Small plant nurseries, laboratories and workshops have dull handling work that must be done beside people. They need a six-axis collaborative robot arm, bought from a catalogue, bolted to an ordinary bench and taught by leading it by hand. The first job is to fetch bamboo stakes and push them into orchid pots. The arm therefore comes with an air gripper for stakes, and buyers fit other tools later.

There is no fence. The arm must notice when it pushes against somebody, stop, and hold its pose if the power fails. Its state must be visible from all round. The air is damp and dusty.

This is a middle-priced product: cost matters, after safety and accuracy. The maker is a precision machining and assembly shop. It cannot cut gears or wind motors, and every dedicated tool must pay for itself at this volume.

| Need | Target or limit |
|---|---|
| Volume | 400 a year |
| Payload with tool | 6 kg, centre up to 50 mm past the tool face |
| Reach, shoulder axis to tool face | 900 mm |
| Repeatability | ±0.03 mm |
| Mass without tool | at most 30 kg |
| Footprint | at most 200 x 200 mm, four M8 bolts |
| Travel, bare arm, one axis at a time, bench left out of account | ±300°, elbow ±130° |
| Speed | 120°/s at base and shoulder, 200°/s at the wrist |
| Sink of the tool at power failure | at most 10 mm |
| Environment | IP54, up to 40 °C |
| Supply from the existing controller | 48 V, 15 A lasting, 30 A for 2 s |
| Tool face | ISO 9409-1-50-4-M6; 24 V at 3 A, six inputs, six outputs |
| Stakes | 4 to 6 mm thick, about 12 g; air at 6 bar |

# The design

**1. The shoulder at full reach sets the large joint**

Stretched out level, the payload asks 6 × 9.81 × 0.95 = 56 Nm of the shoulder (J2). I estimate the links beyond it at 19.4 kg, centred 0.43 m out: another 82 Nm. J2 must therefore hold 138 Nm. At the elbow (J3) the same pose asks about 55 Nm, and at each of the last three joints less than 15 Nm.

The gears must be bought. A planetary gear with one arcminute of play would let the tool wander 0.00029 × 900 = 0.26 mm, far outside ±0.03 mm. Strain wave units have practically no play, so all joints use them, at 100:1.

| | J1, J2, J3 | J4, J5, J6 |
|---|---|---|
| Gear, average / repeated peak | 140 / 204 Nm | 51 / 70 Nm |
| Motor through the gear, 70 % efficient | 2.6 × 100 × 0.7 = 182 Nm | 42 Nm |
| Controller's limit | 163, 163, 96 Nm | 50 Nm |
| Speed | 150, 150, 180°/s | 225°/s |

The small motor's 42 Nm would not hold the elbow's 55 Nm, so J3 takes the large size. Two sizes then serve six joints.

**2. Links that pass beside each other**

A fork at elbow or wrist carries its load evenly, but the moving link meets the fork before half a turn. I set the links side by side instead. The upper arm runs 140 mm beside J1, and the forearm bows 107 mm aside, so the bare wrist turns right round inside the bow. Link lengths of 411, 368 and 121 mm add up to 900 mm.

The elbow's drive could sit at the shoulder and work through a belt. That would take about 2.8 kg of gear, motor and brake off the elbow and save 2.8 × 9.81 × 0.41 = 11 Nm at J2. It would also add a stretching belt and a different housing. With the drive at the elbow, turret, shoulder head and elbow head share one casting design, and I accept the heavier upper arm.

**3. Feeling a push**

Motor current could reveal contact without any added sensor. But the gear loses up to 30 % to friction. At J2 that hides about 0.3 × 138 = 41 Nm, or 46 N at the tool. Each joint therefore has a torque sensor behind the friction: a 42CrMo4 disc with four slit spokes, four plain beams and eight strain gauges. The gauges form two bridges of opposite sign, which the controller compares.

The disc is also the structural link between joints, so it carries the arm's bending. Its hub is rounded R3 (R2 in the small size) where that bending enters. I estimate about 280 MPa there in the large size, still to be tested.

A second encoder reads the output itself. One of its 2¹⁹ steps is 0.011 mm at 900 mm.

**4. Joining and sealing the links**

The disc's rim, Ø100 or Ø78, slides into the next link's neck. A pin and keyway set the zero. Sixteen radial M4 screws hold the large rim and eight the small one. At 3 Nm each presses with about 3.7 kN, so sixteen hold 16 × 3,700 × 0.15 × 0.05 = 440 Nm by friction, against 200 Nm in a hard stop. Bending loads the outermost screws twice as hard: at J1's neck, 163 Nm of twist with 200 Nm of bending count as √(163² + 400²) = 432 Nm. That is too close on an assumed friction of 0.15, so the grip must be measured under both loads, and screws added if it slips. A spring band over silicone tape hides and seals the screws. Lip seals close the turning gaps, O-rings the necks and the base floor, and foam gaskets the covers.

**5. Castings and covers for 400 arms**

The links curve and need thin walls, so they are cast in A356 and milled only at their seats. The common head is needed 1,200 times a year, which should pay for a metal die. The other castings, at 400 each, are made in sand.

The upper arm tube narrows to Ø79 with a 5 mm wall. Its section modulus there is 20,200 mm³, so even 200 Nm gives only 10 MPa.

Covers are moulded in PC-ABS. Extra posts in elbow and wrist bring the small cover's shape to the right height at all three small joints. Twelve ribs centre each cover in the housing's bored rim, so a side knock goes into the casting. An opal ring round the turret's top shows the state. When the upper arm stands upright, it hides most of that ring from a person directly behind it. The shoulder's outer end faces that person, so it carries a second ring, with the same sleeve and cap. They fit the same head and cost one more LED ring and two more mouldings per arm than a plain cover. A keypad on the wrist cover serves hand guiding.

The foot is 168 mm square, with its four bolts on a 142 mm square. Two bolts resist 200 Nm with 200 / 0.142 / 2 = 700 N each.

**6. Wires that twist a full turn**

Outside cables would wind round the joints, so power and signals pass through them. A Ø13 tube with an 11.4 mm bore runs through the Ø14 bore of each motor shaft, and the 10.2 mm power plug passes it. Tied grommets clamp the bundle at both ends. In a large joint one turn over about 140 mm lengthens the path at the bundle's surface by about 1.2 %, which slack takes up.

The 48 V pair has 2.5 mm² cores as far as J4 and 1.5 mm² beyond. J1 to J3 together, at rated torque and full speed, take 1,006 W / 0.7 / 48 V = 30 A, the supply's short-time limit. The controller must plan moves within it.

Each joint has its own drive board. Its power stage gives its heat through a silicone pad to the encoder plate, and on to the casting.

**7. Stopping and holding**

Two separate lines can each take the torque off, and a third feeds the spring-applied brakes. J2's brake holds 2.4 × 100 = 240 Nm against 138. If it closes in about 20 ms, the tool falls roughly ½ × 1.5 × 9.81 × 0.02² = 3 mm first. The 240 − 138 = 102 Nm to spare then stop it within another 3 × 138 / 102 = 4 mm.

**8. A gripper for thin, bowed stakes**

The air gripper is bought, with 7 mm of travel per jaw. Flat fingers would let a bowed stake roll out. The printed PETG fingers have a 90° V whose flanks continue as interleaving teeth. Closed, the V holds 3 mm; open, the tooth tips stand 7.2 mm apart. The two 4 mm air hoses run outside, taped to the arm.

**Making**

- Gravity die cast and milled: three heads. Sand cast and milled: base, upper arm tube, elbow, forearm, wrist.
- Turned, then milled or drilled where needed: carriers, bearing flanges, encoder plates and tool flange in 6061; shafts in 420 steel, hardened and ground; torque discs. Sawn from drawn tube, with turned ends: output tubes.
- Moulded: covers, sleeves, light rings, caps, grommets.
- Cut from sheet or strip: base floor, bands, gaskets, heat pads. Printed: adapter, fingers, plug holders. Etched and fitted with parts: circuit boards.
- Bought: gears, motors, brakes, encoders, bearings, seals, connectors, gripper.

**Assembly and service**

1. Bond stator and rotor; fit the shaft in its carrier, then bearing flange, wave generator and gear.
2. Add brake, encoders and posts from behind.
3. Slide the module into its housing from the front and screw it down.
4. Fit torque disc, boards and harness section. The base joint's section goes in later, through the open base, before the floor closes it.
5. Join the links from the base outward, then plug the harness from behind.
6. Fit covers, calibrate, and mount the gripper.

For service, each cover comes off with four screws and opens the drive board and plugs.

**Check against the brief**

- Volume: the processes suit 400 a year. Cost: not costed; quotes must show that die, patterns and moulds each pay for themselves before they are ordered.
- Payload: not shown yet, at an estimated 138 of 140 Nm. The margin is under 2 %, so the links must be weighed, and thinned if they are heavier. Only 163 − 138 = 25 Nm remain for speeding up, so the arm lifts slowly at full reach, and a job that stays there shortens the gear's life, which must be worked out.
- Reach: met, 900 mm.
- Repeatability: to be tested.
- Mass: met by estimate, about 27 of 30 kg.
- Footprint and bolts: met, 168 mm square, four M8.
- Travel: met by the bare arm, ±360° and ±150° at the elbow. On a bench, J2 must stop before the upper arm meets it. Software alone limits it; there are no stop blocks. The outside hoses do not allow full turns, and with the gripper on, J5 cannot fold right back, because the gripper meets the forearm. The controller must therefore guard all these limits as a safety function, which isn't in the model yet: it must read both encoders of each joint and stop the arm in time; to be tested by driving J2 toward the bench.
- Speed: met, 150 and 225°/s. J3 and the wrist motors run at their rated speed, with no reserve.
- Sink at power failure: about 7 mm estimated; to be tested.
- Noticing contact: to be tested.
- Teaching by hand: torque sensors and keypad are there; the force it takes to lead the arm is to be measured.
- State visible from all round: to be tested on the upright arm, from every side. From directly behind, the upper arm hides most of the turret's ring. The shoulder's ring lies outside the upper arm there and narrows outward from Ø98.4 to Ø94, so it shows that person π/4 × (98.4² − 94²) = 665 mm² of lit face.
- IP54 and 40 °C: to be tested.
- Supply: not shown. Brakes and tool add (45 + 72) / 48 = 2.4 A to the 30 A of J1 to J3, so the controller must keep these three below full power together; its plan is to be tested against both limits.
- Tool face: met, with four M6 on a 50 mm circle and two 8-pole sockets for twelve signals and two supply pairs. Each socket is fused at 2 A, so a 3 A tool must use both. The 24 V at 3 A heats the closed flange; to be tested.
- Stakes: gripping 4 to 6 mm is met. I estimate that friction holds only about 10 N, so pushing stakes into firm potting mix is to be tested. If they slip, each must be gripped with its end against the step where the V begins. A 1 g stop doubles a load's pull, so with a twofold reserve the fingers carry 10 / (2 × 2 × 9.81) = 0.25 kg; heavier loads need another tool.

design.py (build123d, millimetres) builds the pieces and their assembly, and ends with product, the parts list, where each made piece names the folder of its shop programs. Its other words: bodies: what moves as one, the first standing still; joins: how the copies of a body hold; joints: a tree, each at 0 in the pose drawn; stops: copies that meet at the end of a range; couples: gears, screws, belts and cables; cables: drawn only; order: each copy with the way it comes from, and how far; show: about six seconds of the product at work; stands: false if it is held, hung or bolted down; mounted: what a wall, door or bench holds; yearly: how many are made in a year; spec: the ratings, loads, sizes and flows of such a product; drives: what moves each axis; tools: tool points with their payload; unit: two parts of one bought reducer or screw. Part 1 of 3:

FILE: design.py
"""Six-axis collaborative arm, 6 kg and 900 mm, with a torque sensor in every joint and an air gripper."""

import math
from collections import defaultdict
from dataclasses import dataclass
from functools import cache

from build123d import *


# ---------------------------------------------------------------- axes

SHOULDER_HEIGHT, UPPER_ARM, FOREARM, FLANGE_REACH, SIDE_STEP = 135, 411, 368, 121, 6
POSE = (-68, 16, 86, 2, -86, -15)  # J1 to J6, from the upright arm
TRAVEL = (360, 360, 150, 360, 360, 360)
SPEED = (150, 150, 180, 225, 225, 225)
RATED = (140, 140, 87, 40, 40, 40)  # the gears bear 140 and 51 Nm on average; through 70 % the motors give 182 and 42
PEAK = (163, 163, 96, 50, 50, 50)  # the controller's limits; the gears bear repeated peaks of 204 and 70 Nm
RATIO = 100
# At full reach J2 holds 138 Nm. A protective stop may brake it with 200 Nm, for which the motor gives 2 of its 2.6 Nm.

# ---------------------------------------------------------------- fits and screws

# Screws and posts are set with medium threadlocker; the screws of gears and hubs are of grade 12.9.
LEAD, SHORT_LEAD = 0.5, 0.3  # lead-in chamfers; the short one leaves a land on a narrow shoulder
EDGE_BREAK = 0.5  # on cut edges that a hand meets
SLIP, PRESS, BOND = 0.06, 0.08, 0.06  # on the diameter: play of a pilot, interference, glue line
RACE_FIT = 0.01  # interference of a bearing ring (k5, M6), a wave generator or a dowel (m6)
FLANGE_FIT = 0.03  # interference of a bearing flange in its carrier (H6/p5)
GEAR_FIT, RACE_PLAY, CLOSE = 0.01, 0.02, 0.03  # play of a gear's pilot (H6/h5), a sliding outer ring (G6) or dowel (h8) and a spigot (H7/h6)
PITCH = {2: 0.4, 2.5: 0.45, 3: 0.5, 4: 0.7, 5: 0.8, 6: 1, 16: 1.5, 20: 1.5}
CLEAR = {2: 2.4, 2.5: 2.7, 3: 3.4, 4: 4.5, 5: 5.5, 6: 6.6, 8: 9}
HEAD = {2: 3.8, 2.5: 4.5, 3: 5.5, 4: 7, 5: 8.5, 6: 10}  # ISO 4762
KEY = {2: 1.5, 2.5: 2, 3: 2.5, 4: 3, 5: 4, 6: 5}
COUNTERSINK = {3: 6.8, 4: 9}  # ISO 10642
RUN_OUT = 3  # pitches of drilled hole under a thread
DOWEL_D, GEAR_DOWEL, DOWEL_DEPTH, HUB_DOWEL, HUB_DOWEL_DEPTH = 3, 10, 7, 8, 5
DOWEL_ANGLE, SPLINE_DOWEL_ANGLE, SPLINE_DOWEL_PROUD = 180, 0, 3.5  # the carrier's dowel and the circular spline's
# A gear's three dowels are fast in its own holes, whose places stray by 0.07. One slides into a reamed hole,
# and the two that only clock a piece slide into radial slots. The carrier's dowel slides into a reamed hole of the housing.
DOWEL_SLIDE, HUB_SLOT_L, CARRIER_SLOT_L = DOWEL_D + CLOSE, 3.3, 4

# ---------------------------------------------------------------- sizes that all joints share

GAP, BAND_W, BAND_T, BAND_SLIT = 1, 12, 0.8, 0.6
LINER_T, LINER_ROOM = 0.4, 0.3  # rubber tape under a band, which seals the neck's radial holes
CORD, GROOVE_DEPTH, GROOVE_W, GROOVE_Z = 1.5, 1.15, 2, -4.2  # O-rings of the spigots, squeezed 22 %
LAND_END, LAND_WALL, GAP_SEAL_H = 3, 3, 4  # the torque disc's collar and the lip seal that runs on it
NECK_SCREW, NECK_SCREW_LENGTH, NECK_SCREW_Z, NECK_SINK = 4, 12, -7.2, 0.2  # radial, under the band; 10.9 at 3 Nm
NECK_PIN, NECK_PIN_LENGTH, NECK_PIN_Z, NECK_PIN_ANGLE, KEYWAY_DEPTH = 4, 8, -10, 45, 5.5  # sets each link's zero
BAND_SCREW, BAND_SCREW_ANGLES = 2.5, (90, 270)
WALL, COVER_WALL, SLANT = 4, 2.5, 17
SEAM_GAP, GASKET_T = 1, 1.5
RIM_W, RIM_H, RIM_STOCK = 5, 5, 2  # a housing's rear rim, bored for the cover's ribs
RIBS, RIB_T, RIB_W, RIB_PLAY, RIB_DRAFT = 12, 1.3, 4, 0.1, 0.6
SPOKE_T, WINDOW_R = 6, 3  # torque disc
SLIT_L, SLIT_W = 8, 3
DISC_FLOOR = -GAP - SPOKE_T
GAUGE, GAUGE_FROM_HUB = (3, 2.5, 0.2), 3.5  # 400 microstrain and 0.8 mV/V at a joint's peak torque
BRIDGE = ((0, 1), (90, -1), (180, 1), (270, -1))  # spoke and side: torque stretches two gauges and shortens two
BRIDGES = (BRIDGE, tuple((angle, -side) for angle, side in BRIDGE))  # two channels, which read with opposite signs
GAUGE_FLANKS = (*BRIDGES[0], *BRIDGES[1])
TUBE_D, TUBE_BORE, TUBE_SEAT = 13, 11.4, 12.7  # output tube; the straight 48 V plug passes first, then the bus plug
CLIP_T, CLIP_GROOVE_W, CLIP_SEAT, CLIP_B, CLIP_LUG = 1.2, 1.3, 3, 2.5, 4  # DIN 471, in front of the wave generator
SHAFT_BORE, NOSE_D, NOSE_SEAL_D, NOSE_SEAL_W = 14, 16, 22, 3  # front of the motor shaft
BRAKE_SEAT, FLAT, RING_SEAT = 19, 1, 17  # rear of the motor shaft
BEARING_W, SEAL_W, SPRING_H, FLANGE_RIM, FLANGE_LIP, CARRIER_LIP = 7, 4, 1, 5, 1, 2
FLANGE_RELIEF = 0.5  # the bearing flange stands clear of the circular spline, which seats on its bolt flange alone
LIP_GRIP = 0.6  # a seal's lip before it is stretched
CARRIER_FLANGE, CARRIER_SPIGOT, PLUG_WINDOW = 4, 6, 9.5  # the window reaches so far inside the stator's seat
PLATE_T, RING_ROOM, BRAKE_SCREW_SINK, BRAKE_LEAD_ANGLE = 10, 5, 3, 24  # encoder plate
BRAKE_NOTCH, BRAKE_NOTCH_R, BRAKE_NOTCH_LAP = 8, 3.2, 4.5  # open notch over the brake's edge for its lead and plug
HEAT_STEP_X, HEAT_PAD_T, HEAT_PAD_GAP = -16.5, 1, 0.8  # the plate's step under the power stage
RING_BALL_BORE, RING_BALL_D, RING_BALL_W = 15, 21, 4  # 6702
MOTOR_RING_D, MOTOR_RING_W, RING_D, RING_W, RING_HUB_D, RING_HUB_W = 44, 4, 30, 3, 20, 3.5  # encoders
AIR_GAP, HEAD_SIZE, HEAD_PITCH, HEAD_H, HEAD_EAR, HEAD_ANGLES = 0.5, 8, 13, 4, 2, (90, 270)
TRACK_W, TRACK_RIM, HEAD_WINDOW = 6, 0.5, 6.5  # the motor ring's face track, and the hole over it
TRACK_R = MOTOR_RING_D / 2 - TRACK_RIM - TRACK_W / 2
HEAD_RADII = (TRACK_R, RING_D / 2 + AIR_GAP + HEAD_SIZE / 2)  # the motor's head over its track, the output's beside its rim
HEAD_WIDTHS = (TRACK_W, HEAD_SIZE)
SET_SCREW, SET_SCREW_LENGTH, SET_SCREW_ANGLE = 2, 3, 115
POST_AF, POST_STUD, POST_THREAD = 5.5, 6, 7
BOARD_POST, SHORT_POST, LONG_POST, ELBOW_POST = 9, 8, 20, 35
BOARD_T, BOARD_BORE, BOARD_FLATS, BOARD_HOLE = 1.6, 13, 11.6, 3.2  # the bore's flats keep the grommet from turning
GROMMET_D, GROMMET_LIP, GROMMET_NECK, GROMMET_WALL, GROMMET_SLIT = 16, 1.5, 4, 1.5, 0.5
GROMMET_GRIP, TIE_GRIP = 0.3, 0.6  # on the diameter: the grommet on the bundle, and the tie on the grommet's neck
GROMMET_H = GROMMET_LIP + GROMMET_NECK
TIE_W, TIE_T, TIE_HEAD = 2.5, 1, 4.4
BUS_D, SENSOR_LEAD_D, BUNDLE_ANGLE = 2.5, 1.5, -120  # screened FEP cables of 3 x 0.14 mm2, and the torque board's lead
TORQUE_BOARD_D, TORQUE_BOARD_PCD, SPACER_H = 58, 32, 2
WELL_D, BOSS_D, BOSS_FLOOR, BOSS_ROOT, DRAFT = 6, 9, 2, 1, 1

# Sockets on the boards, as (x, y)
NECK_PLUG = ((18, 10), (18, 5), (19, -0.2), (19, -2.8))  # 48 V, 0 V, and the two cables of the bus plug
TUBE_PLUG = ((26, -13), (26, -8), (1.3, 18), (-1.3, 18))
TOOL_PLUG = ((25, 0), (20, 0), (-8, 25.3), (-8, 22.7))
NECK_LANES, NECK_FAN = (6.1, 2.8, -0.2, -2.8), (9, 2.5, -3, -9)  # y of these four at the board's edge, and beside the motor
SENSOR_PLUG, SPARE_PLUG, BRAKE_PLUG, ENCODER_PLUG_INSET = (0, -19), (10, -25), (25.5, 11), 6.5
TORQUE_PLUG, GAUGE_PAD_R, GAUGE_PAD_SIDE = (-13, 0), 25, 4  # at J5 the plug stands beside the seat of J6's module
TOOL_OUTLETS = ((-17, 7), (-17, -7))
MOTOR_PLUG, MOTOR_PIN_PITCH, MOTOR_PIN_HOLE = (11.9, 5.2), 3.5, 1.6  # MR30
POWER_PLUG, POWER_PIN_PITCH, POWER_PIN_HOLE = (10.2, 5.2), 5, 1.8  # XT30
PLUG_NOSE, PLUG_BODY, SOCKET_H, SOCKET_ROOM = 6, 2, 9.5, 0.6
SHEATH, SHEATH_H = 0.8, 5  # the MR30's cap over its solder cups
HOLDER_ROOM, HOLDER_PLAY, HOLDER_BARB = 2.4, 0.15, 0.35
POWER_PLUG_TOP, BUS_PLUG_TOP, LEAD_Z = 17, 10, 11  # over the board
CUP_D, CUP_H = 4, 3.5  # the XT30's solder cups in their sleeves


@dataclass(eq=False)
class Size:
    """One size of joint module. z runs from the housing's front face to the cover, x toward the neck."""

    name: str
    d: float  # housing at its front face; band
    belly: float
    socket_d: float  # torque disc's rim in the neck
    neck_screws: int  # they hold the peak torque and the peak bending together by friction
    land_d: float  # torque disc's collar in the joint's lip seal
    rim_bore: float
    spoke_w: float
    beam_w: float
    hub_d: float
    hub_root: float  # radius at the hub's foot, where the arm's bending enters the spokes
    hub_screw: float
    hub_pcd: float
    output: float  # z of the gear's output face
    race_d: float  # crossed roller bearing
    bearing_d: float
    gear_flange: tuple  # diameter, from, to
    gear_end: float
    gear_screw: float
    gear_screws: int
    gear_pcd: float
    cup_d: float
    cam_w: float
    clip_groove: float
    pilot_d: float  # carrier in the housing
    seat_end: float
    stator_d: float
    rotor_d: float
    stack: float
    end_turns: float
    coil_bore: float
    journal: float
    brake_d: float
    brake_w: float
    brake_pcd: float
    plate_bore: float
    ring_room_d: float
    post_pcd: float
    lead_r: float  # the motor's three cores, which pass outside the brake
    lead_d: float
    board_d: float
    core_d: float  # 48 V cores in the output tube: 2.5 and 1.5 mm2, at the largest thin-wall size of ISO 6722
    bundle_d: float

    def __post_init__(self):
        self.flange_d, self.flange_front, self.mouth = self.gear_flange
        self.band_bore = self.d - 2 * BAND_T
        self.band_seat = self.band_bore - 2 * LINER_ROOM
        self.gap_seal_d, self.land_bore = self.land_d + 2 * GAP_SEAL_H, self.land_d - 2 * LAND_WALL
        self.groove_d, self.o_ring = self.socket_d - 2 * GROOVE_DEPTH, self.socket_d - 2 * CORD
        self.window_depth = SPOKE_T + self.hub_root / 2
        self.cover_seat = self.d - 2 * RIM_W
        self.skirt_d = self.flange_d + 0.4
        self.shoulder = self.mouth + CARRIER_FLANGE
        self.mouth_d = self.stator_d + 2
        self.ball_d = self.journal + 12  # 68 series
        self.seal_d = self.journal + 8
        self.shaft_d = self.journal + 3
        self.cam = self.gear_end - 1 - self.cam_w
        self.spring = self.gear_end + SEAL_W + FLANGE_LIP
        self.front_ball = self.spring + SPRING_H
        self.stator = max(self.gear_end + FLANGE_RIM + 2 + self.end_turns, self.front_ball + BEARING_W + 1)
        self.stator_end = self.stator + self.stack
        self.rear_ball = self.stator_end + self.end_turns + 2
        self.brake = self.rear_ball + BEARING_W + CARRIER_LIP
        self.plate = self.brake + self.brake_w
        self.deck = self.plate + PLATE_T
        self.plate_d = self.pilot_d - 1
        self.nose = self.flange_front + 0.5
        self.code_ring = self.plate + RING_ROOM - AIR_GAP - MOTOR_RING_W
        self.shaft_end = self.code_ring + MOTOR_RING_W
        self.tube_end = self.deck + AIR_GAP + RING_W + RING_HUB_W
        self.board = self.deck + BOARD_POST
        self.plug = self.board - SOCKET_H - 0.5 - PLUG_BODY - SHEATH_H
        self.board_top = self.board + BOARD_T


LARGE = Size(
    "Large", d=112, belly=117, socket_d=100, neck_screws=16, land_d=100, rim_bore=86, spoke_w=10, beam_w=6,
    hub_d=56, hub_root=3, hub_screw=6, hub_pcd=42,
    output=3, race_d=66, bearing_d=88, gear_flange=(106, 17, 26), gear_end=40,
    gear_screw=4, gear_screws=12, gear_pcd=98.5, cup_d=63, cam_w=10, clip_groove=22.9, pilot_d=91, seat_end=47,
    stator_d=85, rotor_d=51, stack=26, end_turns=8, coil_bore=55, journal=25,
    brake_d=71, brake_w=16, brake_pcd=65, plate_bore=82, ring_room_d=53, post_pcd=63,
    lead_r=37.5, lead_d=2.4, board_d=84, core_d=3, bundle_d=6.9)
SMALL = Size(
    "Small", d=88, belly=94, socket_d=78, neck_screws=8, land_d=75, rim_bore=62, spoke_w=7, beam_w=3,
    hub_d=38, hub_root=2, hub_screw=4, hub_pcd=27,
    output=1, race_d=48, bearing_d=66, gear_flange=(81, 13, 20), gear_end=30,
    gear_screw=3, gear_screws=8, gear_pcd=74, cup_d=43, cam_w=7, clip_groove=18, pilot_d=67, seat_end=37,
    stator_d=60, rotor_d=33, stack=13, end_turns=5, coil_bore=40, journal=20,
    brake_d=56, brake_w=14, brake_pcd=50, plate_bore=60, ring_room_d=45, post_pcd=54,
    lead_r=29.5, lead_d=1.6, board_d=66, core_d=2.4, bundle_d=6.2)

# ---------------------------------------------------------------- links


@dataclass(frozen=True)
class Housing:
    """A barrel round a module, and a neck square to it that takes the next joint's torque disc."""

    size: Size
    neck: Size
    neck_z: float  # neck's axis behind the front face
    neck_x: float  # where the band's seat begins
    seam: float  # where the slanted rear face crosses the axis

    @property
    def reach(self):
        """From the barrel's axis to the next housing's front face."""
        return self.neck_x + BAND_W + GAP

    @property
    def neck_plane(self):
        return Plane((self.reach, 0, self.neck_z), x_dir=(0, 0, 1), z_dir=(1, 0, 0))


HEAD_HOUSING = Housing(LARGE, LARGE, neck_z=68, neck_x=59, seam=122)  # turret, shoulder and elbow head
SMALL_SEAM = 86
ELBOW = Housing(SMALL, LARGE, neck_z=66, neck_x=HEAD_HOUSING.neck_x - SIDE_STEP, seam=SMALL_SEAM + ELBOW_POST)
WRIST = Housing(SMALL, SMALL, neck_z=54, neck_x=47, seam=SMALL_SEAM + LONG_POST)
FORE = Housing(SMALL, SMALL, neck_z=-WRIST.reach, neck_x=FOREARM - ELBOW.neck_z - BAND_W - GAP, seam=SMALL_SEAM)

# Forearm: distance from J5, distance from J4's axis, half width in the plane of the bend, half thickness
FOREARM_ROWS = (
    (FORE.neck_x, 0, 44, 44), (268, 7, 41, 40), (245, 19, 37, 35), (218, 37, 34, 31), (188, 58, 32, 28),
    (158, 78, 31, 27), (128, 94, 30, 27), (98, 104, 31, 29), (68, 107, 34, 33), (38, 106, 38, 38),
    (10, 103, 38, 42))

# Upper arm tube: diameter at distances from the nearer joint axis; it is symmetric
TUBE_ROWS = ((112, 71), (94, 100), (82, 133), (79, 164))
SPIGOT_BORE = 84

# Covers: height over the seam, radius, shift toward the neck; a cover's last row is its flat end, inside a broad bevel
LARGE_COVER = ((SEAM_GAP, 55.2, 0), (21, 51.3, 0), (38, 44, 0), (42, 32, 0))
SMALL_COVER = ((SEAM_GAP, 43.4, 0), (23, 41.3, 0), (41.5, 37.4, 0), (45, 27.5, 0))
LARGE_COVER_EDGE, SMALL_COVER_EDGE = 6, 4
COLLAR = ((SEAM_GAP, 0), (6, 0.2), (10, 3.5))  # along the seam: height, and step in from the housing's rim
TURRET_SLEEVE = ((SEAM_GAP, 55.4, 0), (19, 52.9, -1.8), (36, 49.2, -4.8))
LIGHT_RING = (TURRET_SLEEVE[-1], (46, 47, -6.5))
TURRET_CAP = (LIGHT_RING[-1], (48.5, 46.3, -6.8))
LED_RING_D, LED_RING_BORE, LED_RING_T = 48, 32, 2.5
KEYPAD_D, KEYPAD_T, KEY_D, KEY_PCD, KEYPAD_PORT = 44, 1.5, 10, 28, 6

# Base: seats for four M8 bolts on ISO 7089 washers, which belong to the bench and are left out with it
# Two 5 mm pins locate it
FOOT, FOOT_T, FOOT_WAIST, FOOT_ARC, FOOT_CORNER, FOOT_BLEND = 168, 12, 151, 260, 12, 12
FOOT_HOLES, SPOT_D, SPOT_DEPTH, PIN_D, PIN_PITCH = 142, 18, 1, 5, 132
BASE_TOP = SHOULDER_HEIGHT - HEAD_HOUSING.neck_z
BASE_BORE, CAST_DRAFT = 88, 1.5
FLOOR_D, FLOOR_T, FLOOR_PCD, FLOOR_RECESS = 118, 3, 108, 3.5
FLOOR_GROOVE_D, FLOOR_GROOVE_W = LARGE.o_ring + CORD, 2.5  # the large O-ring, inside the floor's screws
INLET_Z, INLET_THREAD, INLET_SPOT, INLET_FACE = 36, 20, 26, 54

# Tool flange: ISO 9409-1-50-4-M6
TOOL_FACE = FLANGE_REACH - WRIST.neck_z
PILOT_D, PILOT_H, RECESS_D, RECESS_H, TOOL_PCD, TOOL_SCREW, TOOL_THREAD, TOOL_PIN = 63, 7, 31.5, 6, 50, 6, 10, 6
FLANGE_EDGE, FLANGE_ROOM_D, FLANGE_ROOM = 7, 70, 50
OUTLET_Z, OUTLET_ANGLES, OUTLET_THREAD, OUTLET_SPOT, OUTLET_FACE = 27, (250, 290), 16, 21, 41.5
TOOL_BOARD_D, TOOL_BOARD_PCD = 64, 54
TOOL_PAD, TOOL_PAD_AT, TOOL_PAD_T, TOOL_PAD_CORNER = (16, 20), (4.5, 8), 10, 2  # under the 24 V converter, squeezed 20 %

# Gripper
ADAPTER_D, ADAPTER_FOOT, ADAPTER_H, ADAPTER_W, ADAPTER_CORNER, ADAPTER_FLARE, ADAPTER_ROOF = 66, 8, 46, 46, 13, 16, 8
GRIPPER_FOOT, GRIPPER_BODY, GRIPPER_H, GRIPPER_HOLES = (26, 44, 13), (27, 52), 66, 18
PORT_Z, FITTING_L, GUIDE_SLOT = (18, 38), 14, 7
SLEEVE_D, SLEEVE_FLANGE_D, SLEEVE_FLANGE_T = 9, 13, 1.5
JAW, JAW_Y, SLIDER, STROKE, PINION_D, PINION_Z = (12, 8, 22), 7, (16, 15, 8), 7, 15, (51, 55.5)
FINGER_T, FINGER_W, FINGER_L, FINGER_STRAIGHT, FINGER_TIP, FINGER_FACE = 26, 24.5, 63, 24, 10, 0.2
LEAST_STAKE, VEE_MOUTH = 3, 11  # the V of 90 degrees grips stakes from 3 across
TEETH, TOOTH_PITCH, TOOTH_START, TOOTH_LAND, TOOTH_PLAY = 6, 5.5, 26, 2, 0.4
FINGER_SCREW_Z, FINGER_WALL = (7, 17), 5
HOSE_D, TAPE_T = 4, 0.4
ARM_TAPE, ARM_TAPE_ANGLES, FOREARM_TAPE = (164, 210), (-48, -2), (198, 236)

# ---------------------------------------------------------------- features

CUT = Mode.SUBTRACT


def angles(count, start=None):
    """Evenly spaced angles; without a start they straddle 0."""
    return [(180 / count if start is None else start) + 360 * k / count for k in range(count)]


def polar(r, angle):
    return r * math.cos(math.radians(angle)), r * math.sin(math.radians(angle))


def bolt_circle(pcd, count, start=None):
    return [polar(pcd / 2, a) for a in angles(count, start)]


def slanted(z):
    """A plane parallel to the covers' seam, higher on the neck's side."""
    return Plane(Pos(0, 0, z) * Rot(0, -SLANT, 0))


def radial(r, angle, z):
    """A place on a cylinder, with its z pointing outward."""
    return Rot(0, 0, angle) * Pos(r, 0, z) * Rot(0, 90, 0)


def stepped(start, rows, side=1, lead=LEAD):
    """(r, z) along a shaft (side 1) or bore (side -1) from rows of (diameter, end); proud corners are chamfered."""
    points = []
    for k, (d, end) in enumerate(rows):
        a = min(lead, side * (d - rows[k - 1][0]) / 4) if k else lead
        b = min(lead, side * (d - rows[k + 1][0]) / 4) if k + 1 < len(rows) else lead
        points += [(d / 2 - side * a, start), (d / 2, start + a)] if a > 0 else [(d / 2, start)]
        points += [(d / 2, end - b), (d / 2 - side * b, end)] if b > 0 else [(d / 2, end)]
        start = end
    return points


def turned(outside, inside=None, mode=Mode.ADD, at=Plane.XY):
    """Revolves the section between two profiles of (r, z) about the plane's z."""
    inside = inside or [(0, outside[0][1]), (0, outside[-1][1])]
    with BuildSketch(Plane(at.origin, x_dir=at.x_dir, z_dir=-at.y_dir)) as section:
        with BuildLine():
            Polyline(*outside, *reversed(inside), close=True)
        make_face()
    revolve(section.sketch, Axis(at.origin, at.z_dir), mode=mode)


def disc(d, z0, z1, bore=0, mode=Mode.ADD, at=Plane.XY):
    turned([(d / 2, z0), (d / 2, z1)], [(bore / 2, z0), (bore / 2, z1)], mode, at)


def drill(places, d, depth):
    """Holes that go from each place along its -z."""
    with Locations(*places):
        Cylinder(d / 2, depth, align=(Align.CENTER, Align.CENTER, Align.MAX), mode=CUT)


def tap(places, d, depth):
    """Blind threads with their drilled run-out."""
    drill(places, d - PITCH[d], depth + RUN_OUT * PITCH[d])
    drill(places, d, depth)


def countersink(places, d, depth):
    """Clearance holes for ISO 10642 screws whose heads lie at the places."""
    drill(places, CLEAR[d], depth)
    r = COUNTERSINK[d] / 2 + NECK_SINK
    with Locations(*[place * Pos(0, 0, NECK_SINK + 0.1) for place in places]):
        Cone(1, r + 0.1, r - 0.9, align=(Align.CENTER, Align.CENTER, Align.MAX), mode=CUT)


def facing_up(points, z):
    return [Pos(x, y, z) for x, y in points]


def facing_down(points, z):
    return [Pos(x, y, z) * Rot(180, 0, 0) for x, y in points]


def flatted_bore(d, z0, z1, play=SLIP):
    """The bore for a shaft with two flats."""
    with BuildSketch(Plane.XY.offset(z0)) as bore:
        Circle((d + play) / 2)
        Rectangle(2 * d, d - 2 * FLAT + SLIP, mode=Mode.INTERSECT)
    extrude(bore.sketch, z1 - z0, mode=CUT)


def ring(d, bore, z0, z1, lead=0.3):
    with BuildPart() as part:
        turned(stepped(z0, [(d, z1)], 1, lead), stepped(z0, [(bore, z1)], -1, lead))
    return part.part


NECK_MIDDLE = -GAP - BAND_W / 2
NECK_FLOOR = -GAP - BAND_W


def neck_screws(s):
    return [radial(s.band_seat / 2 - NECK_SINK, a, NECK_SCREW_Z) for a in angles(s.neck_screws)]


def band_threads(s):
    return [radial(s.band_seat / 2, a, NECK_MIDDLE) for a in BAND_SCREW_ANGLES]


def rim_threads(s):
    return [radial(s.socket_d / 2, a, NECK_SCREW_Z) for a in angles(s.neck_screws)]


def neck_pin(s):
    return radial(s.band_seat / 2, NECK_PIN_ANGLE, NECK_PIN_Z)


def keyway(s, angle=NECK_PIN_ANGLE):
    """The slot across a spigot's end that takes the neck's pin."""
    with BuildSketch(mode=Mode.PRIVATE) as slot, PolarLocations(s.socket_d / 2 - 4, 1, angle):
        Rectangle(14, NECK_PIN + CLOSE)
    return slot.sketch


def cut_keyway(s, at=Plane.XY):
    extrude(at.offset(NECK_FLOOR) * keyway(s), KEYWAY_DEPTH, mode=CUT)


def o_ring_groove(s, at=Plane.XY):
    """In a spigot, between the neck's mouth and all its holes."""
    disc(s.socket_d + 1, GROOVE_Z, GROOVE_Z + GROOVE_W, s.groove_d, CUT, at)


def notch(s, size, angle=180):
    """A slot of (inner radius, width, corner) that runs out through a module's edge."""
    r, width, corner = size
    length = s.plate_d / 2 + corner + 1 - r
    with BuildSketch(mode=Mode.PRIVATE) as slot, PolarLocations(r + length / 2, 1, angle):
        RectangleRounded(length, width, corner)
    return slot.sketch


def plug_notch(s, room):
    """The size of a notch that leaves so much room round the motor plug's outline."""
    corner = MOTOR_PLUG[1] / 2 + room
    return s.lead_r - corner, MOTOR_PLUG[0] + 2 * room, corner


def plug_window(s):
    return s.stator_d / 2 - PLUG_WINDOW, *plug_notch(s, HOLDER_ROOM)[1:]


def brake_notch(s):
    return s.brake_d / 2 - BRAKE_NOTCH_LAP, BRAKE_NOTCH, BRAKE_NOTCH_R


def cut_between(sketch, z0, z1):
    extrude(Plane.XY.offset(z0) * sketch, z1 - z0, mode=CUT)


def grommet_seat():
    with BuildSketch(mode=Mode.PRIVATE) as seat:
        Circle(BOARD_BORE / 2)
        Rectangle(BOARD_FLATS, 2 * BOARD_BORE, mode=Mode.INTERSECT)
    return seat.sketch


def socket(s, at):
    """The bore of a neck, with its radial screws and pin; the plane is the next housing's front face."""
    r = s.socket_d / 2
    turned([(r, NECK_FLOOR), (r, -GAP - LEAD), (r + LEAD, -GAP)], mode=CUT, at=at)
    wall = s.band_seat / 2 - r + 1
    countersink([at.location * place for place in neck_screws(s)], NECK_SCREW, wall)
    drill([at.location * place * Pos(0, 0, 0.5) for place in band_threads(s)], BAND_SCREW, wall)
    drill([at.location * neck_pin(s) * Pos(0, 0, 0.5)], NECK_PIN, wall)


def gear_holes(s):
    return bolt_circle(s.gear_pcd, s.gear_screws)


def dowel_hole(s):
    return [polar(s.gear_pcd / 2, DOWEL_ANGLE)]


def spline_dowel(s):
    return polar(s.gear_pcd / 2, SPLINE_DOWEL_ANGLE)


def dowel_slot(at, length):
    """Close on a dowel's two sides, and free along the radius."""
    with BuildSketch(mode=Mode.PRIVATE) as slot, Locations(at):
        SlotOverall(length, DOWEL_SLIDE, rotation=math.degrees(math.atan2(at[1], at[0])))
    return slot.sketch


def gear_thread(s):
    return 2 * s.gear_screw + 1


def hub_holes(s):
    return bolt_circle(s.hub_pcd, 8)


def hub_dowels(s):
    return bolt_circle(s.hub_d - 2 * DOWEL_D, 2, 0)


def brake_holes(s):
    return bolt_circle(s.brake_pcd, 3, 0)


def brake_lead(s):
    return polar(s.brake_d / 2 - 2, BRAKE_LEAD_ANGLE)


def encoder_plug(s, side):
    return 0, side * (s.board_d / 2 - ENCODER_PLUG_INSET)


def post_holes(s):
    return bolt_circle(s.post_pcd, 4)


def post_length(x):
    """The cover's end is slanted, so the posts on the neck's side are the longer ones."""
    return LONG_POST if x > 0 else SHORT_POST


HEAD_HOLES = [(x, y) for x in (-HEAD_PITCH / 2, HEAD_PITCH / 2) for y in (HEAD_RADII[0], -HEAD_RADII[1])]
MOTOR_PINS = [(0, k * MOTOR_PIN_PITCH) for k in (-1, 0, 1)]
POWER_PINS = [(0, k * POWER_PIN_PITCH / 2) for k in (-1, 1)]
TORQUE_BOARD_HOLES = bolt_circle(TORQUE_BOARD_PCD, 2, 45)
TOOL_BOARD_HOLES = bolt_circle(TOOL_BOARD_PCD, 2, 90)
FOOT_BOLTS = [(x * FOOT_HOLES / 2, y * FOOT_HOLES / 2) for x, y in ((1, 1), (-1, 1), (-1, -1), (1, -1))]

# ---------------------------------------------------------------- cast links


@cache
def tee(h, wall=0):
    """The barrel flowing into its neck, lofted along the barrel's axis and left long at all three ends.

    Each section is round on the far side and drawn out toward the neck just so far that it meets the neck's rim.
    """
    r, swell = h.size.d / 2 - wall, (h.size.belly - h.size.d) / 2
    neck_r = h.neck.socket_d / 2 - wall if wall else h.neck.d / 2
    rise = h.size.d / 2 * math.tan(math.radians(SLANT))
    start, end, sections, spokes = -6, h.seam + rise + 6, 26, 32
    with BuildPart() as part:
        for k in range(sections + 1):
            z = start + (end - start) * k / sections
            barrel = r + swell * math.sin(math.pi * min(max(z / (h.seam - rise / 2), 0), 1)) ** 2
            squeeze = (barrel**2 - neck_r**2 + (z - h.neck_z) ** 2) / h.neck_x**2
            squeeze /= (1 + squeeze**12) ** (1 / 12)  # 1 where the section is round
            outline = []
            for angle in angles(spokes, 180):
                x, y = polar(1, angle)
                flank = max(y * y + x * x * (squeeze if x > 0 else 1), 0) / barrel**2
                crown = (max(x, 0) / (1.35 * h.neck_x)) ** 2
                outline.append(Vector(polar((flank**8 + crown**8) ** (-1 / 16), angle)))
            with BuildSketch(Plane.XY.offset(z)):
                make_face(Edge.make_spline(outline, periodic=True, parameters=list(range(spokes + 1))))
        loft()
    return part.part


@cache
def forearm_bend(wall=0):
    """The forearm's sweep from J4 round to the barrel of J5; with a wall, the room inside it."""
    with BuildPart() as part:
        for k, (x, aside, wide, thick) in enumerate(FOREARM_ROWS):
            a, b = FOREARM_ROWS[max(k - 1, 0)], FOREARM_ROWS[min(k + 1, len(FOREARM_ROWS) - 1)]
            wide, thick = wide - wall * math.hypot(1, (b[1] - a[1]) / (b[0] - a[0])), thick - wall
            if k == 0 and wall > 0:
                wide = thick = SMALL.socket_d / 2 - wall
            outline = [Vector(wide * u, thick * v) for u, v in bolt_circle(2, 16, 0)]
            with BuildSketch(Plane((x, 0, FORE.neck_z + aside), x_dir=(0, 0, 1), z_dir=(1, 0, 0))):
                make_face(Edge.make_spline(outline, periodic=True, parameters=list(range(17))))
        loft()
    return part.part


@cache
def skin(h):
    """The outside of a housing as cast, left long at the barrel's two ends."""
    with BuildPart() as part:
        if h is FORE:
            r, end = h.size.d / 2, h.seam + 20
            with BuildSketch(Plane.XZ.rotated((0, 0, 180))):
                with BuildLine():
                    Spline((r - 0.6, -6), (h.size.belly / 2, 45), (r + 0.3, h.seam), (r, end))
                    Polyline((r, end), (0, end), (0, -6), (r - 0.6, -6))
                make_face()
            revolve()
            add(forearm_bend())
        else:
            add(tee(h))
            split(bisect_by=Plane.YZ.offset(h.neck_x), keep=Keep.BOTTOM)
    return part.part


def seam_ellipse(r, mode=Mode.ADD):
    Ellipse(r / math.cos(math.radians(SLANT)), r, mode=mode)


def slanted_cones(rows):
    """Straight flanks between rows of (height, radius) that lie parallel to the seam."""
    with BuildPart() as part:
        for z, r in rows:
            with BuildSketch(slanted(z)):
                seam_ellipse(r)
        loft(ruled=True)
    return part.part


def rim_bead(h):
    """Thickens the rear rim inward, for the bore that centres the cover."""
    r, flare = h.size.cover_seat / 2 - RIM_STOCK, RIM_W + RIM_STOCK + 1
    foot, top = h.seam - RIM_H - flare, h.seam + 50
    with BuildPart() as part:
        add(slanted_cones([(foot, r + flare + 1), (top, r + flare + 1)]))
        add(slanted_cones([(foot, r + flare), (h.seam - RIM_H, r), (top, r)]), mode=CUT)
    return part.part


@cache
def room(h):
    """The cored inside of a housing; the seats of the module and the cover are left standing."""
    with BuildPart() as part:
        if h is FORE:
            disc(h.size.d - 2 * WALL, 0, h.seam + 20, at=Plane.XY.rotated((0, 0, 180)))
            add(forearm_bend(WALL))
        else:
            add(tee(h, WALL))
            split(bisect_by=Plane.YZ.offset(h.neck_x), keep=Keep.BOTTOM)
        disc(h.size.d - 1, -10, h.size.seat_end, mode=CUT, at=Plane.XY.rotated((0, 0, 180)))
        add(rim_bead(h), mode=CUT)
    return part.part


def housing(h):
    s = h.size
    with BuildPart() as part:
        add(skin(h))
        disc(s.belly + 20, -10, 0, mode=CUT)
        split(bisect_by=slanted(h.seam), keep=Keep.BOTTOM)
        disc(h.neck.band_seat, NECK_FLOOR, -GAP, at=h.neck_plane)
        socket(h.neck, h.neck_plane)
        add(room(h), mode=CUT)
        turned(stepped(0, [(s.skirt_d, s.shoulder), (s.pilot_d, s.seat_end + 2)], -1), mode=CUT)
        r = s.gap_seal_d / 2
        turned([(r + LEAD, 0), (r, LEAD), (r, SEAL_W)], mode=CUT)
        disc(s.cover_seat, s.seat_end + 5, h.seam + 20, mode=CUT)
        tap(facing_down(gear_holes(s), s.shoulder), s.gear_screw, gear_thread(s))
        drill(facing_down(dowel_hole(s), s.shoulder), DOWEL_SLIDE, DOWEL_DEPTH)
    return part.part


def make_large_housing():
    return housing(HEAD_HOUSING)


def make_elbow_housing():
    return housing(ELBOW)


def make_forearm():
    return housing(FORE)


def make_wrist_housing():
    return housing(WRIST)


TUBE_ENDS = (Pos(0, 0, HEAD_HOUSING.reach) * Rot(0, 0, -90), Pos(0, 0, UPPER_ARM - HEAD_HOUSING.reach) * Rot(180, 0, 90))


@cache
def waisted(wall=0):
    """The upper arm between its two shoulders; with a wall, the room inside it."""
    flare = [(min(d / 2 - wall, SPIGOT_BORE / 2) if wall else d / 2, z) for d, z in TUBE_ROWS]
    far = [(r, UPPER_ARM - z) for r, z in flare]
    lean = Vector(flare[1]) - Vector(flare[0])
    with BuildPart() as part:
        with BuildSketch(Plane.XZ):
            with BuildLine():
                Spline(*flare, tangents=((lean.X, lean.Y), (0, 1)))
                Line(flare[-1], far[-1])
                Spline(*far, tangents=((lean.X, -lean.Y), (0, -1)))
                Polyline(far[0], (0, far[0][1]), (0, flare[0][1]), flare[0])
            make_face()
        revolve()
    return part.part


def make_upper_arm_tube():
    r = (LARGE.socket_d - SLIP) / 2
    with BuildPart() as part:
        add(waisted())
        for end in TUBE_ENDS:
            turned([(r - LEAD, NECK_FLOOR + LEAD), (r, NECK_FLOOR + 2 * LEAD), (r, -GAP)], at=Plane(end))
            disc(SPIGOT_BORE, NECK_FLOOR, -GAP, mode=CUT, at=Plane(end))
            drill([end * place for place in rim_threads(LARGE)], NECK_SCREW, 10)
            cut_keyway(LARGE, Plane(end))
            o_ring_groove(LARGE, Plane(end))
        add(waisted(WALL + 1), mode=CUT)
    return part.part


BASE_PLANE = Plane.XY.offset(BASE_TOP)


@cache
def base_skin():
    neck_h = BASE_TOP + NECK_FLOOR - FOOT_T
    root_r = LARGE.d / 2 + neck_h * math.tan(math.radians(CAST_DRAFT))
    with BuildPart() as part:
        with BuildSketch() as foot:
            Rectangle(FOOT, FOOT)
            with PolarLocations(FOOT_WAIST / 2 + FOOT_ARC, 4):
                Circle(FOOT_ARC, mode=CUT)
            fillet(foot.vertices(), FOOT_CORNER)
        extrude(amount=FOOT_T)
        draft(part.faces().filter_by(Plane.XY, reverse=True), Plane.XY, CAST_DRAFT)
        fillet(part.edges().group_by(Axis.Z)[-1], 2.5)
        turned([(root_r, FOOT_T), (LARGE.d / 2, FOOT_T + neck_h)])
        top = part.faces().filter_by(Plane.XY).sort_by(Axis.Z)[1]
        fillet(top.inner_wires()[0].edges(), FOOT_BLEND)
    return part.part


def make_base():
    with BuildPart() as part:
        add(base_skin())
        disc(LARGE.band_seat, NECK_FLOOR, -GAP, at=BASE_PLANE)
        socket(LARGE, BASE_PLANE)
        disc(BASE_BORE, 0, BASE_TOP, mode=CUT)
        disc(FLOOR_D + 1, 0, FLOOR_RECESS, mode=CUT)
        disc(FLOOR_GROOVE_D + FLOOR_GROOVE_W, 0, FLOOR_RECESS + GROOVE_DEPTH, FLOOR_GROOVE_D - FLOOR_GROOVE_W, CUT)
        tap(facing_down(bolt_circle(FLOOR_PCD, 4), FLOOR_RECESS), 3, 7)
        drill(facing_down(FOOT_BOLTS, 0), CLEAR[8], FOOT_T)
        drill(facing_up(FOOT_BOLTS, FOOT_T + 1), SPOT_D, SPOT_DEPTH + 1)
        drill(facing_down(bolt_circle(PIN_PITCH, 2, 0), 0), PIN_D, DOWEL_DEPTH)
        drill([radial(INLET_FACE + 10, 90, INLET_Z)], INLET_SPOT, 10)
        drill([radial(INLET_FACE, 90, INLET_Z)], INLET_THREAD, 15)
        spots = part.edges().filter_by(GeomType.CIRCLE).filter_by(lambda edge: math.isclose(edge.radius, SPOT_D / 2))
        chamfer(part.faces().sort_by(Axis.Z)[0].edges() + spots.group_by(Axis.Z)[-1], EDGE_BREAK)
    return part.part


def make_base_floor():
    with BuildPart() as part:
        disc(FLOOR_D, 0, FLOOR_T)
        countersink(facing_down(bolt_circle(FLOOR_PCD, 4), 0), 3, FLOOR_T)
    return part.part


def make_tool_flange():
    """Its origin is the wrist's front face; the tool lies toward -z."""
    s, shoulder = SMALL, PILOT_H - TOOL_FACE
    with BuildPart() as part:
        disc(s.band_seat, shoulder, -GAP)
        fillet(part.edges().sort_by(Axis.Z)[0], FLANGE_EDGE)
        turned([(PILOT_D / 2 - LEAD, -TOOL_FACE), (PILOT_D / 2, LEAD - TOOL_FACE), (PILOT_D / 2, shoulder)])
        r = RECESS_D / 2
        turned([(r + LEAD, -TOOL_FACE), (r, LEAD - TOOL_FACE), (r, RECESS_H - TOOL_FACE)], mode=CUT)
        socket(s, Plane.XY)
        disc(FLANGE_ROOM_D, -FLANGE_ROOM, 0, mode=CUT)
        tap(facing_down(bolt_circle(TOOL_PCD, 4), -TOOL_FACE), TOOL_SCREW, TOOL_THREAD)
        drill(facing_down([(0, TOOL_PCD / 2)], -TOOL_FACE), TOOL_PIN, DOWEL_DEPTH)
        tap(facing_up(bolt_circle(TOOL_BOARD_PCD, 2, 0), -FLANGE_ROOM), 3, 6)
        drill([radial(OUTLET_FACE + 5, a, -OUTLET_Z) for a in OUTLET_ANGLES], OUTLET_SPOT, 5)
        drill([radial(OUTLET_FACE, a, -OUTLET_Z) for a in OUTLET_ANGLES], OUTLET_THREAD, 10)
    return part.part


# ---------------------------------------------------------------- covers, bands and gaskets


@cache
def hood(rows, edge=0, wall=0):
    """A cover's outside over its seam; with a wall, the room inside it. Without an edge radius it is open on top."""
    rows = [(z, r - wall, x) for z, r, x in rows]
    if edge:
        (brow, brow_r, _), (top, flat_r, _) = rows[-2:]
        bevel = [(brow - 0.8 * wall, brow_r + 0.25 * wall), (top - wall, flat_r + 0.8 * wall)]
        rows[-2:] = [(*bevel[0], 0)]
    with BuildPart() as part:
        for z, r, x in rows:
            with BuildSketch(slanted(z)), Locations((x, 0)):
                seam_ellipse(r)
        loft()
        if edge:
            add(slanted_cones(bevel))
            fillet(part.edges().filter_by(slanted(0)).group_by(Axis((0, 0, 0), slanted(0).z_dir))[1], edge - wall)
    return part.part


@cache
def collared(s, rows, edge=0):
    """A cover's outside with the raised collar along its seam."""
    with BuildPart() as part:
        add(hood(rows, edge))
        add(slanted_cones([(z, s.d / 2 - step) for z, step in COLLAR]))
    return part.part


@cache
def ribs(s):
    """Drafted blades round the inside of a cover, left long."""
    r = s.cover_seat / 2 - RIB_W
    with BuildPart() as part:
        for angle in angles(RIBS):
            foot = polar(r, angle)[0] * math.tan(math.radians(SLANT)) - RIM_H - 2
            with BuildSketch(Plane.XY.offset(foot)), PolarLocations(r, 1, angle):
                Rectangle(3 * RIB_W, RIB_T, align=(Align.MIN, Align.CENTER))
            extrude(amount=60, taper=-RIB_DRAFT)
    return part.part


@cache
def rib_tips(s):
    """The ribs reach past the seam into the housing's bore, which takes a knock on the cover."""
    r = s.cover_seat / 2 - RIB_PLAY
    with BuildPart() as part:
        add(slanted_cones([(0.5 - RIM_H, r - 0.8), (2 - RIM_H, r - 0.05), (SEAM_GAP, r)]))
        add(ribs(s), mode=Mode.INTERSECT)
    return part.part


def boss_feet(s):
    """Where a cover's bosses stand on the posts, measured from the seam."""
    seam = HEAD_HOUSING.seam if s is LARGE else SMALL_SEAM
    return [(x, y, s.board_top + post_length(x) - seam) for x, y in post_holes(s)]


@cache
def bosses(s, top):
    """Four drafted screw bosses that end inside the cover's end wall."""
    with BuildPart() as part:
        for foot in boss_feet(s):
            turned([(BOSS_D / 2, 0), (BOSS_D / 2 + 40 * math.tan(math.radians(DRAFT)), 40)], at=Plane(foot))
        split(bisect_by=slanted(top - COVER_WALL + 0.5), keep=Keep.BOTTOM)
    return part.part


@cache
def wells(s):
    """The drafted wells and holes for the cover's screws."""
    r, hole = WELL_D / 2, CLEAR[3] / 2
    with BuildPart() as part:
        for foot in boss_feet(s):
            mouth = (r + 40 * math.tan(math.radians(DRAFT)), BOSS_FLOOR + 40)
            turned([(hole, 0), (hole, BOSS_FLOOR), (r, BOSS_FLOOR), mouth], at=Plane(foot))
    return part.part


@cache
def cover_room(s, rows, edge=0):
    with BuildPart() as part:
        add(hood(rows, edge, COVER_WALL))
        if edge:
            add(bosses(s, rows[-1][0]), mode=CUT)
            fillet(part.edges(Select.NEW), BOSS_ROOT)
        add(ribs(s), mode=CUT)
    return part.part


def cover(s, rows, edge=0):
    with BuildPart() as part:
        add(collared(s, rows, edge))
        add(cover_room(s, rows, edge), mode=CUT)
        add(rib_tips(s))
        if edge:
            add(wells(s), mode=CUT)
    return part.part


def make_large_cover():
    return cover(LARGE, LARGE_COVER, LARGE_COVER_EDGE)


def make_small_cover():
    return cover(SMALL, SMALL_COVER, SMALL_COVER_EDGE)


def keypad_port():
    top = SMALL_COVER[-1][0]
    with BuildPart() as part:
        turned([(KEYPAD_PORT / 2, top - 5), (KEYPAD_PORT / 2 + 0.2, top + 3)])
        split(bisect_by=slanted(top - COVER_WALL))
    return part.part


def make_wrist_cover():
    with BuildPart() as part:
        add(make_small_cover())
        add(keypad_port(), mode=CUT)
    return part.part


def make_turret_sleeve():
    return cover(LARGE, TURRET_SLEEVE)


def make_light_ring():
    with BuildPart() as part:
        add(hood(LIGHT_RING))
        add(hood(LIGHT_RING, 0, COVER_WALL), mode=CUT)
    return part.part


def bossed_cap():
    with BuildPart() as part:
        add(hood(TURRET_CAP))
        add(bosses(LARGE, TURRET_CAP[-1][0]))
        fillet(part.edges(Select.NEW), BOSS_ROOT)
    return part.part


def make_turret_cap():
    with BuildPart() as part:
        add(bossed_cap())
        add(wells(LARGE), mode=CUT)
    return part.part


def gasket(s):
    with BuildPart() as part:
        with BuildSketch():
            seam_ellipse(s.d / 2 - 0.2)
            seam_ellipse(s.d / 2 - WALL, CUT)
        extrude(amount=GASKET_T)
    return part.part


def make_large_gasket():
    return gasket(LARGE)


def make_small_gasket():
    return gasket(SMALL)

def band(s):
    """A spring strip that hides a neck's screws and presses the liner on them; one screw holds both its ends."""
    with BuildPart() as part:
        disc(s.d, NECK_FLOOR, -GAP, s.band_bore)
        with Locations(radial(s.d / 2, 0, NECK_MIDDLE)):
            Box(2 * BAND_W, BAND_SLIT, 4, mode=CUT)
            Cylinder(CLEAR[BAND_SCREW] / 2 + 0.1, 4, mode=CUT)
    return part.part


def make_large_band():
    return band(LARGE)


def make_small_band():
    return band(SMALL)


# ---------------------------------------------------------------- made parts of the joint modules


def carrier_profile(s):
    outside = [(s.flange_d, s.shoulder), (s.pilot_d - SLIP, s.seat_end + 3),
               (s.plate_d, s.brake - CARRIER_SPIGOT), (s.plate_bore - CLOSE, s.brake)]
    inside = [
        (s.mouth_d, s.gear_end + FLANGE_RIM), (s.stator_d, s.stator_end), (s.stator_d - 2, s.rear_ball),
        (s.ball_d + RACE_PLAY, s.rear_ball + BEARING_W), (s.ball_d - 4, s.brake)]
    return stepped(s.mouth, outside), stepped(s.mouth, inside, -1, SHORT_LEAD)


def carrier(s):
    """The cup that holds the stator and the rear bearing, and carries the brake and the encoder plate.
    The stator goes in with its plug ahead, which passes the window in the floor."""
    with BuildPart() as part:
        turned(*carrier_profile(s))
        drill(facing_up(gear_holes(s), s.shoulder), CLEAR[s.gear_screw], CARRIER_FLANGE)
        drill(facing_up(dowel_hole(s), s.shoulder), DOWEL_D, CARRIER_FLANGE)
        cut_between(dowel_slot(spline_dowel(s), CARRIER_SLOT_L), s.mouth, s.shoulder)
        drill(facing_up(brake_holes(s), s.brake), 3, s.brake - s.rear_ball)
        cut_between(notch(s, plug_window(s)), s.rear_ball - 1, s.brake)
    return part.part


def make_large_carrier():
    return carrier(LARGE)


def make_small_carrier():
    return carrier(SMALL)


def bearing_flange_profile(s):
    end = s.front_ball + BEARING_W
    outside = [(s.cup_d - 2, s.gear_end + FLANGE_RELIEF), (s.mouth_d + FLANGE_FIT, s.gear_end + FLANGE_RIM), (s.ball_d + 6, end)]
    inside = [(s.seal_d, s.gear_end + SEAL_W), (s.journal + 3, s.spring), (s.ball_d + RACE_PLAY, end)]
    return stepped(s.gear_end, outside, 1, SHORT_LEAD), stepped(s.gear_end, inside, -1, SHORT_LEAD)


def bearing_flange(s):
    """Closes the carrier toward the gear, with the shaft seal and the front bearing."""
    with BuildPart() as part:
        turned(*bearing_flange_profile(s))
    return part.part


def make_large_bearing_flange():
    return bearing_flange(LARGE)


def make_small_bearing_flange():
    return bearing_flange(SMALL)


def ground_seats(s):
    """Diameter, from and to of the shaft's seal nose, the wave generator's seat and the two journals."""
    journal, cam_start, cam_end = s.journal + RACE_FIT, s.cam - CLIP_SEAT, s.cam + s.cam_w
    return ((NOSE_D, s.nose, cam_start), (journal - 1, cam_start, cam_end), (journal, cam_end, s.front_ball + BEARING_W),
            (journal, s.rear_ball, s.brake - 1))


def clip_groove(s):
    """From and to. The circlip takes the gear's pull on the wave generator, 131 or 59 N, and the journal's shoulder its push."""
    start = s.cam - (CLIP_T + CLIP_GROOVE_W) / 2
    return start, start + CLIP_GROOVE_W


def shaft_profile(s, grinding_stock=0):
    *front, rear = [(d + 2 * grinding_stock, end) for d, _, end in ground_seats(s)]
    outside = [
        *front, (s.shaft_d - BOND, s.stator_end), (s.shaft_d + 3, s.rear_ball - 3), (s.shaft_d, s.rear_ball),
        rear, (BRAKE_SEAT, s.code_ring), (RING_SEAT - CLOSE, s.shaft_end)]
    return stepped(s.nose, outside, 1, 0.3), stepped(s.nose, [(SHAFT_BORE, s.shaft_end)], -1, 0.3)


def shaft_flats(s):
    """Diameter, from and to of the flats that drive the wave generator and the brake disc."""
    return (s.journal - 1, s.cam - CLIP_SEAT, s.cam + s.cam_w), (BRAKE_SEAT, s.brake + 1, s.code_ring)


def motor_shaft(s):
    with BuildPart() as part:
        turned(*shaft_profile(s))
        disc(s.journal, *clip_groove(s), s.clip_groove, CUT)
        for d, z0, z1 in shaft_flats(s):
            with BuildSketch(Plane.XY.offset(z0)), PolarLocations(d / 2, 2, 90):
                Rectangle(2 * FLAT, d)
            extrude(amount=z1 - z0, mode=CUT)
    return part.part


def make_large_motor_shaft():
    return motor_shaft(LARGE)


def make_small_motor_shaft():
    return motor_shaft(SMALL)


def output_tube_profile(s):
    r, ends = (TUBE_SEAT - CLOSE) / 2, stepped(DISC_FLOOR, [(TUBE_SEAT - CLOSE, s.tube_end)], 1, 0.3)
    as_drawn = [(r, s.output), (TUBE_D / 2, s.output + LEAD), (TUBE_D / 2, s.shaft_end - LEAD), (r, s.shaft_end)]
    return [*ends[:2], *as_drawn, *ends[2:]], stepped(DISC_FLOOR, [(TUBE_BORE, s.tube_end)], -1, 0.1)


def output_tube(s):
    """Brings the output's angle back to its encoder, and keeps the harness off the motor shaft."""
    with BuildPart() as part:
        turned(*output_tube_profile(s))
    return part.part


def make_large_output_tube():
    return output_tube(LARGE)


def make_small_output_tube():
    return output_tube(SMALL)


def torque_disc_profile(s):
    outside = [(s.socket_d - CLOSE, -GAP)] * (s.socket_d > s.land_d) + [(s.land_d - CLOSE, LAND_END)]
    inside = [(s.rim_bore, DISC_FLOOR), (TUBE_SEAT, s.output)]
    sunk = [(s.hub_d / 2 + 2, s.output), (s.hub_d / 2 + 2, LAND_END)] * (s.output < LAND_END)
    return stepped(NECK_FLOOR, outside), stepped(NECK_FLOOR, inside, -1) + sunk


def hub_r(s):
    return (s.hub_d - 1) / 2


def spoke_middle(s):
    return (s.hub_d + s.rim_bore) / 4


def gauge_spot(s, side):
    """On a spoke's flank by its root, where torque bends it most, and at half its depth, where tilting strains it least."""
    return s.hub_d / 2 + GAUGE_FROM_HUB, side * s.spoke_w / 2, DISC_FLOOR + SPOKE_T / 2


def disc_windows(s):
    with BuildSketch() as windows:
        Circle(s.rim_bore / 2 - 0.5)
        Circle(s.hub_d / 2, mode=CUT)
        for angle, width in ((0, s.spoke_w), (45, s.beam_w), (90, s.spoke_w), (135, s.beam_w)):
            Rectangle(s.d, width, rotation=angle, mode=CUT)
        fillet(windows.vertices(), WINDOW_R)
    return windows.sketch


def disc_recess(s):
    """Section of the ring-shaped room between hub and collar."""
    top = LAND_END + 1
    with BuildSketch(Plane.XZ) as recess:
        with Locations((hub_r(s), -GAP)):
            Rectangle(s.land_bore / 2 - hub_r(s), top + GAP, align=(Align.MIN, Align.MIN))
        fillet(recess.vertices().sort_by_distance((0, -GAP))[0], s.hub_root)
        edge = hub_r(s) - LEAD
        Polygon((edge, top), (edge, s.output), (edge + 2 * LEAD, s.output - 2 * LEAD), (edge + 2 * LEAD, top), align=None)
    return recess.sketch


def torque_disc(s):
    """Hub and rim, joined by four slit spokes with strain gauges and four beams that share the arm's bending.
    The rim carries an O-ring for the neck, and a collar for the joint's lip seal."""
    with BuildPart() as part:
        turned(*torque_disc_profile(s))
        revolve(disc_recess(s), Axis.Z, mode=CUT)
        o_ring_groove(s)
        with BuildSketch(Plane.XY.offset(DISC_FLOOR)):
            add(disc_windows(s))
            with PolarLocations(spoke_middle(s), 4):
                SlotOverall(SLIT_L, SLIT_W)
        extrude(amount=s.window_depth, mode=CUT)
        drill(facing_down(hub_holes(s), DISC_FLOOR), CLEAR[s.hub_screw], s.output - DISC_FLOOR)
        drill(facing_down(hub_holes(s), DISC_FLOOR), HEAD[s.hub_screw] + 0.5, s.hub_screw)
        locating, clocking = hub_dowels(s)
        drill(facing_up([locating], s.output), DOWEL_SLIDE, HUB_DOWEL_DEPTH)
        cut_between(dowel_slot(clocking, HUB_SLOT_L), s.output - HUB_DOWEL_DEPTH, s.output)
        drill(facing_down(TORQUE_BOARD_HOLES, DISC_FLOOR), 2.5, s.output - DISC_FLOOR)
        drill(rim_threads(s), NECK_SCREW, 10)
        cut_keyway(s)
    return part.part


def make_large_torque_disc():
    return torque_disc(LARGE)


def make_small_torque_disc():
    return torque_disc(SMALL)


def plug_prism(size, grow, z0, z1, mode=Mode.ADD, x=0):
    """A plug's outline, grown on each side, between two heights."""
    with BuildSketch(Plane.XY.offset(z0)) as outline, Locations((x, 0)):
        SlotOverall(size[0] + 2 * grow, size[1] + 2 * grow, rotation=90)
    extrude(outline.sketch, z1 - z0, mode=mode)


def plug_holder(s):
    """Clips over the finished motor plug from the side. In the encoder plate's notch it lies between the brake and the step,
    which take the push and the pull of the drive board."""
    foot, top, sheath_end = s.plate, s.deck - HOLDER_PLAY, s.plug + SHEATH_H + HOLDER_PLAY
    with BuildPart() as part:
        with BuildSketch(Plane.XY.offset(foot)):
            add(notch(s, plug_notch(s, HOLDER_ROOM - HOLDER_PLAY)))
            Circle(s.plate_d / 2, mode=Mode.INTERSECT)
        extrude(amount=top - foot)
        cut_between(notch(s, plug_notch(s, -0.6)), foot, s.plug)
        plug_prism(MOTOR_PLUG, SHEATH + HOLDER_PLAY, s.plug, sheath_end, CUT, -s.lead_r)
        cut_between(notch(s, plug_notch(s, SHEATH - HOLDER_BARB)), s.plug, sheath_end)
        cut_between(notch(s, plug_notch(s, HOLDER_PLAY)), sheath_end, top)
    return part.part


def make_large_plug_holder():
    return plug_holder(LARGE)


def make_small_plug_holder():
    return plug_holder(SMALL)


def encoder_plate_profile(s):
    start, top, ball = s.brake - CARRIER_SPIGOT + 0.5, s.board - HEAT_PAD_GAP, s.plate + RING_ROOM
    inside = [(s.plate_bore, s.plate), (s.ring_room_d, ball), (RING_BALL_D - RACE_FIT, ball + RING_BALL_W), (RING_BALL_D - 2, top)]
    return stepped(start, [(s.plate_d, top)]), stepped(start, inside, -1, 0.3)


def heat_step_side(s):
    """Half the width of the step, which lies between two posts."""
    return post_holes(s)[0][1] - 4.5


def heat_step_outline(s, inset=0):
    with BuildSketch(mode=Mode.PRIVATE) as outline:
        Circle(min(s.plate_d, s.board_d) / 2 - inset if inset else s.d)
        with Locations((HEAT_STEP_X - inset, 0)):
            Rectangle(s.d, 2 * (heat_step_side(s) - inset), align=(Align.MAX, Align.CENTER), mode=Mode.INTERSECT)
    return outline.sketch


def encoder_plate(s):
    """A cup over the brake, centred on the carrier. It holds both read heads and the output ring's bearing,
    and leads the power stage's heat from its step down its skirt, which is set with heat paste."""
    with BuildPart() as part:
        turned(*encoder_plate_profile(s))
        with BuildSketch(Plane.XY.offset(s.deck)):
            Circle(s.d / 2)
            add(heat_step_outline(s), mode=CUT)
        extrude(amount=BOARD_POST, mode=CUT)
        cut_between(notch(s, plug_notch(s, HOLDER_ROOM)), s.brake - CARRIER_SPIGOT, s.deck)
        cut_between(notch(s, plug_notch(s, SOCKET_ROOM)), s.deck, s.board)
        cut_between(notch(s, brake_notch(s), BRAKE_LEAD_ANGLE), s.plate - LEAD, s.deck)
        drill(facing_up(brake_holes(s), s.deck), CLEAR[3], PLATE_T)
        drill(facing_up(brake_holes(s), s.deck), HEAD[3] + 0.5, BRAKE_SCREW_SINK)
        drill(facing_up(post_holes(s), s.deck), 3, PLATE_T)
        drill(facing_up(HEAD_HOLES, s.deck), 2, PLATE_T - RING_ROOM)
        drill(facing_up([polar(TRACK_R, HEAD_ANGLES[0])], s.deck), HEAD_WINDOW, PLATE_T)
    return part.part


def heat_pad(s):
    """Silicone gap filler of 3 W/mK."""
    with BuildPart() as part:
        extrude(heat_step_outline(s, LEAD), HEAT_PAD_T)
        cut_between(notch(s, plug_notch(s, SOCKET_ROOM)), 0, HEAT_PAD_T)
    return part.part


def make_large_heat_pad():
    return heat_pad(LARGE)


def make_small_heat_pad():
    return heat_pad(SMALL)


def make_large_encoder_plate():
    return encoder_plate(LARGE)


def make_small_encoder_plate():
    return encoder_plate(SMALL)


def board(d, holes, hole_d, grommet=True):
    with BuildPart() as part:
        disc(d, 0, BOARD_T)
        drill(facing_up(holes, BOARD_T), hole_d, BOARD_T)
        if grommet:
            cut_between(grommet_seat(), 0, BOARD_T)
    return part.part
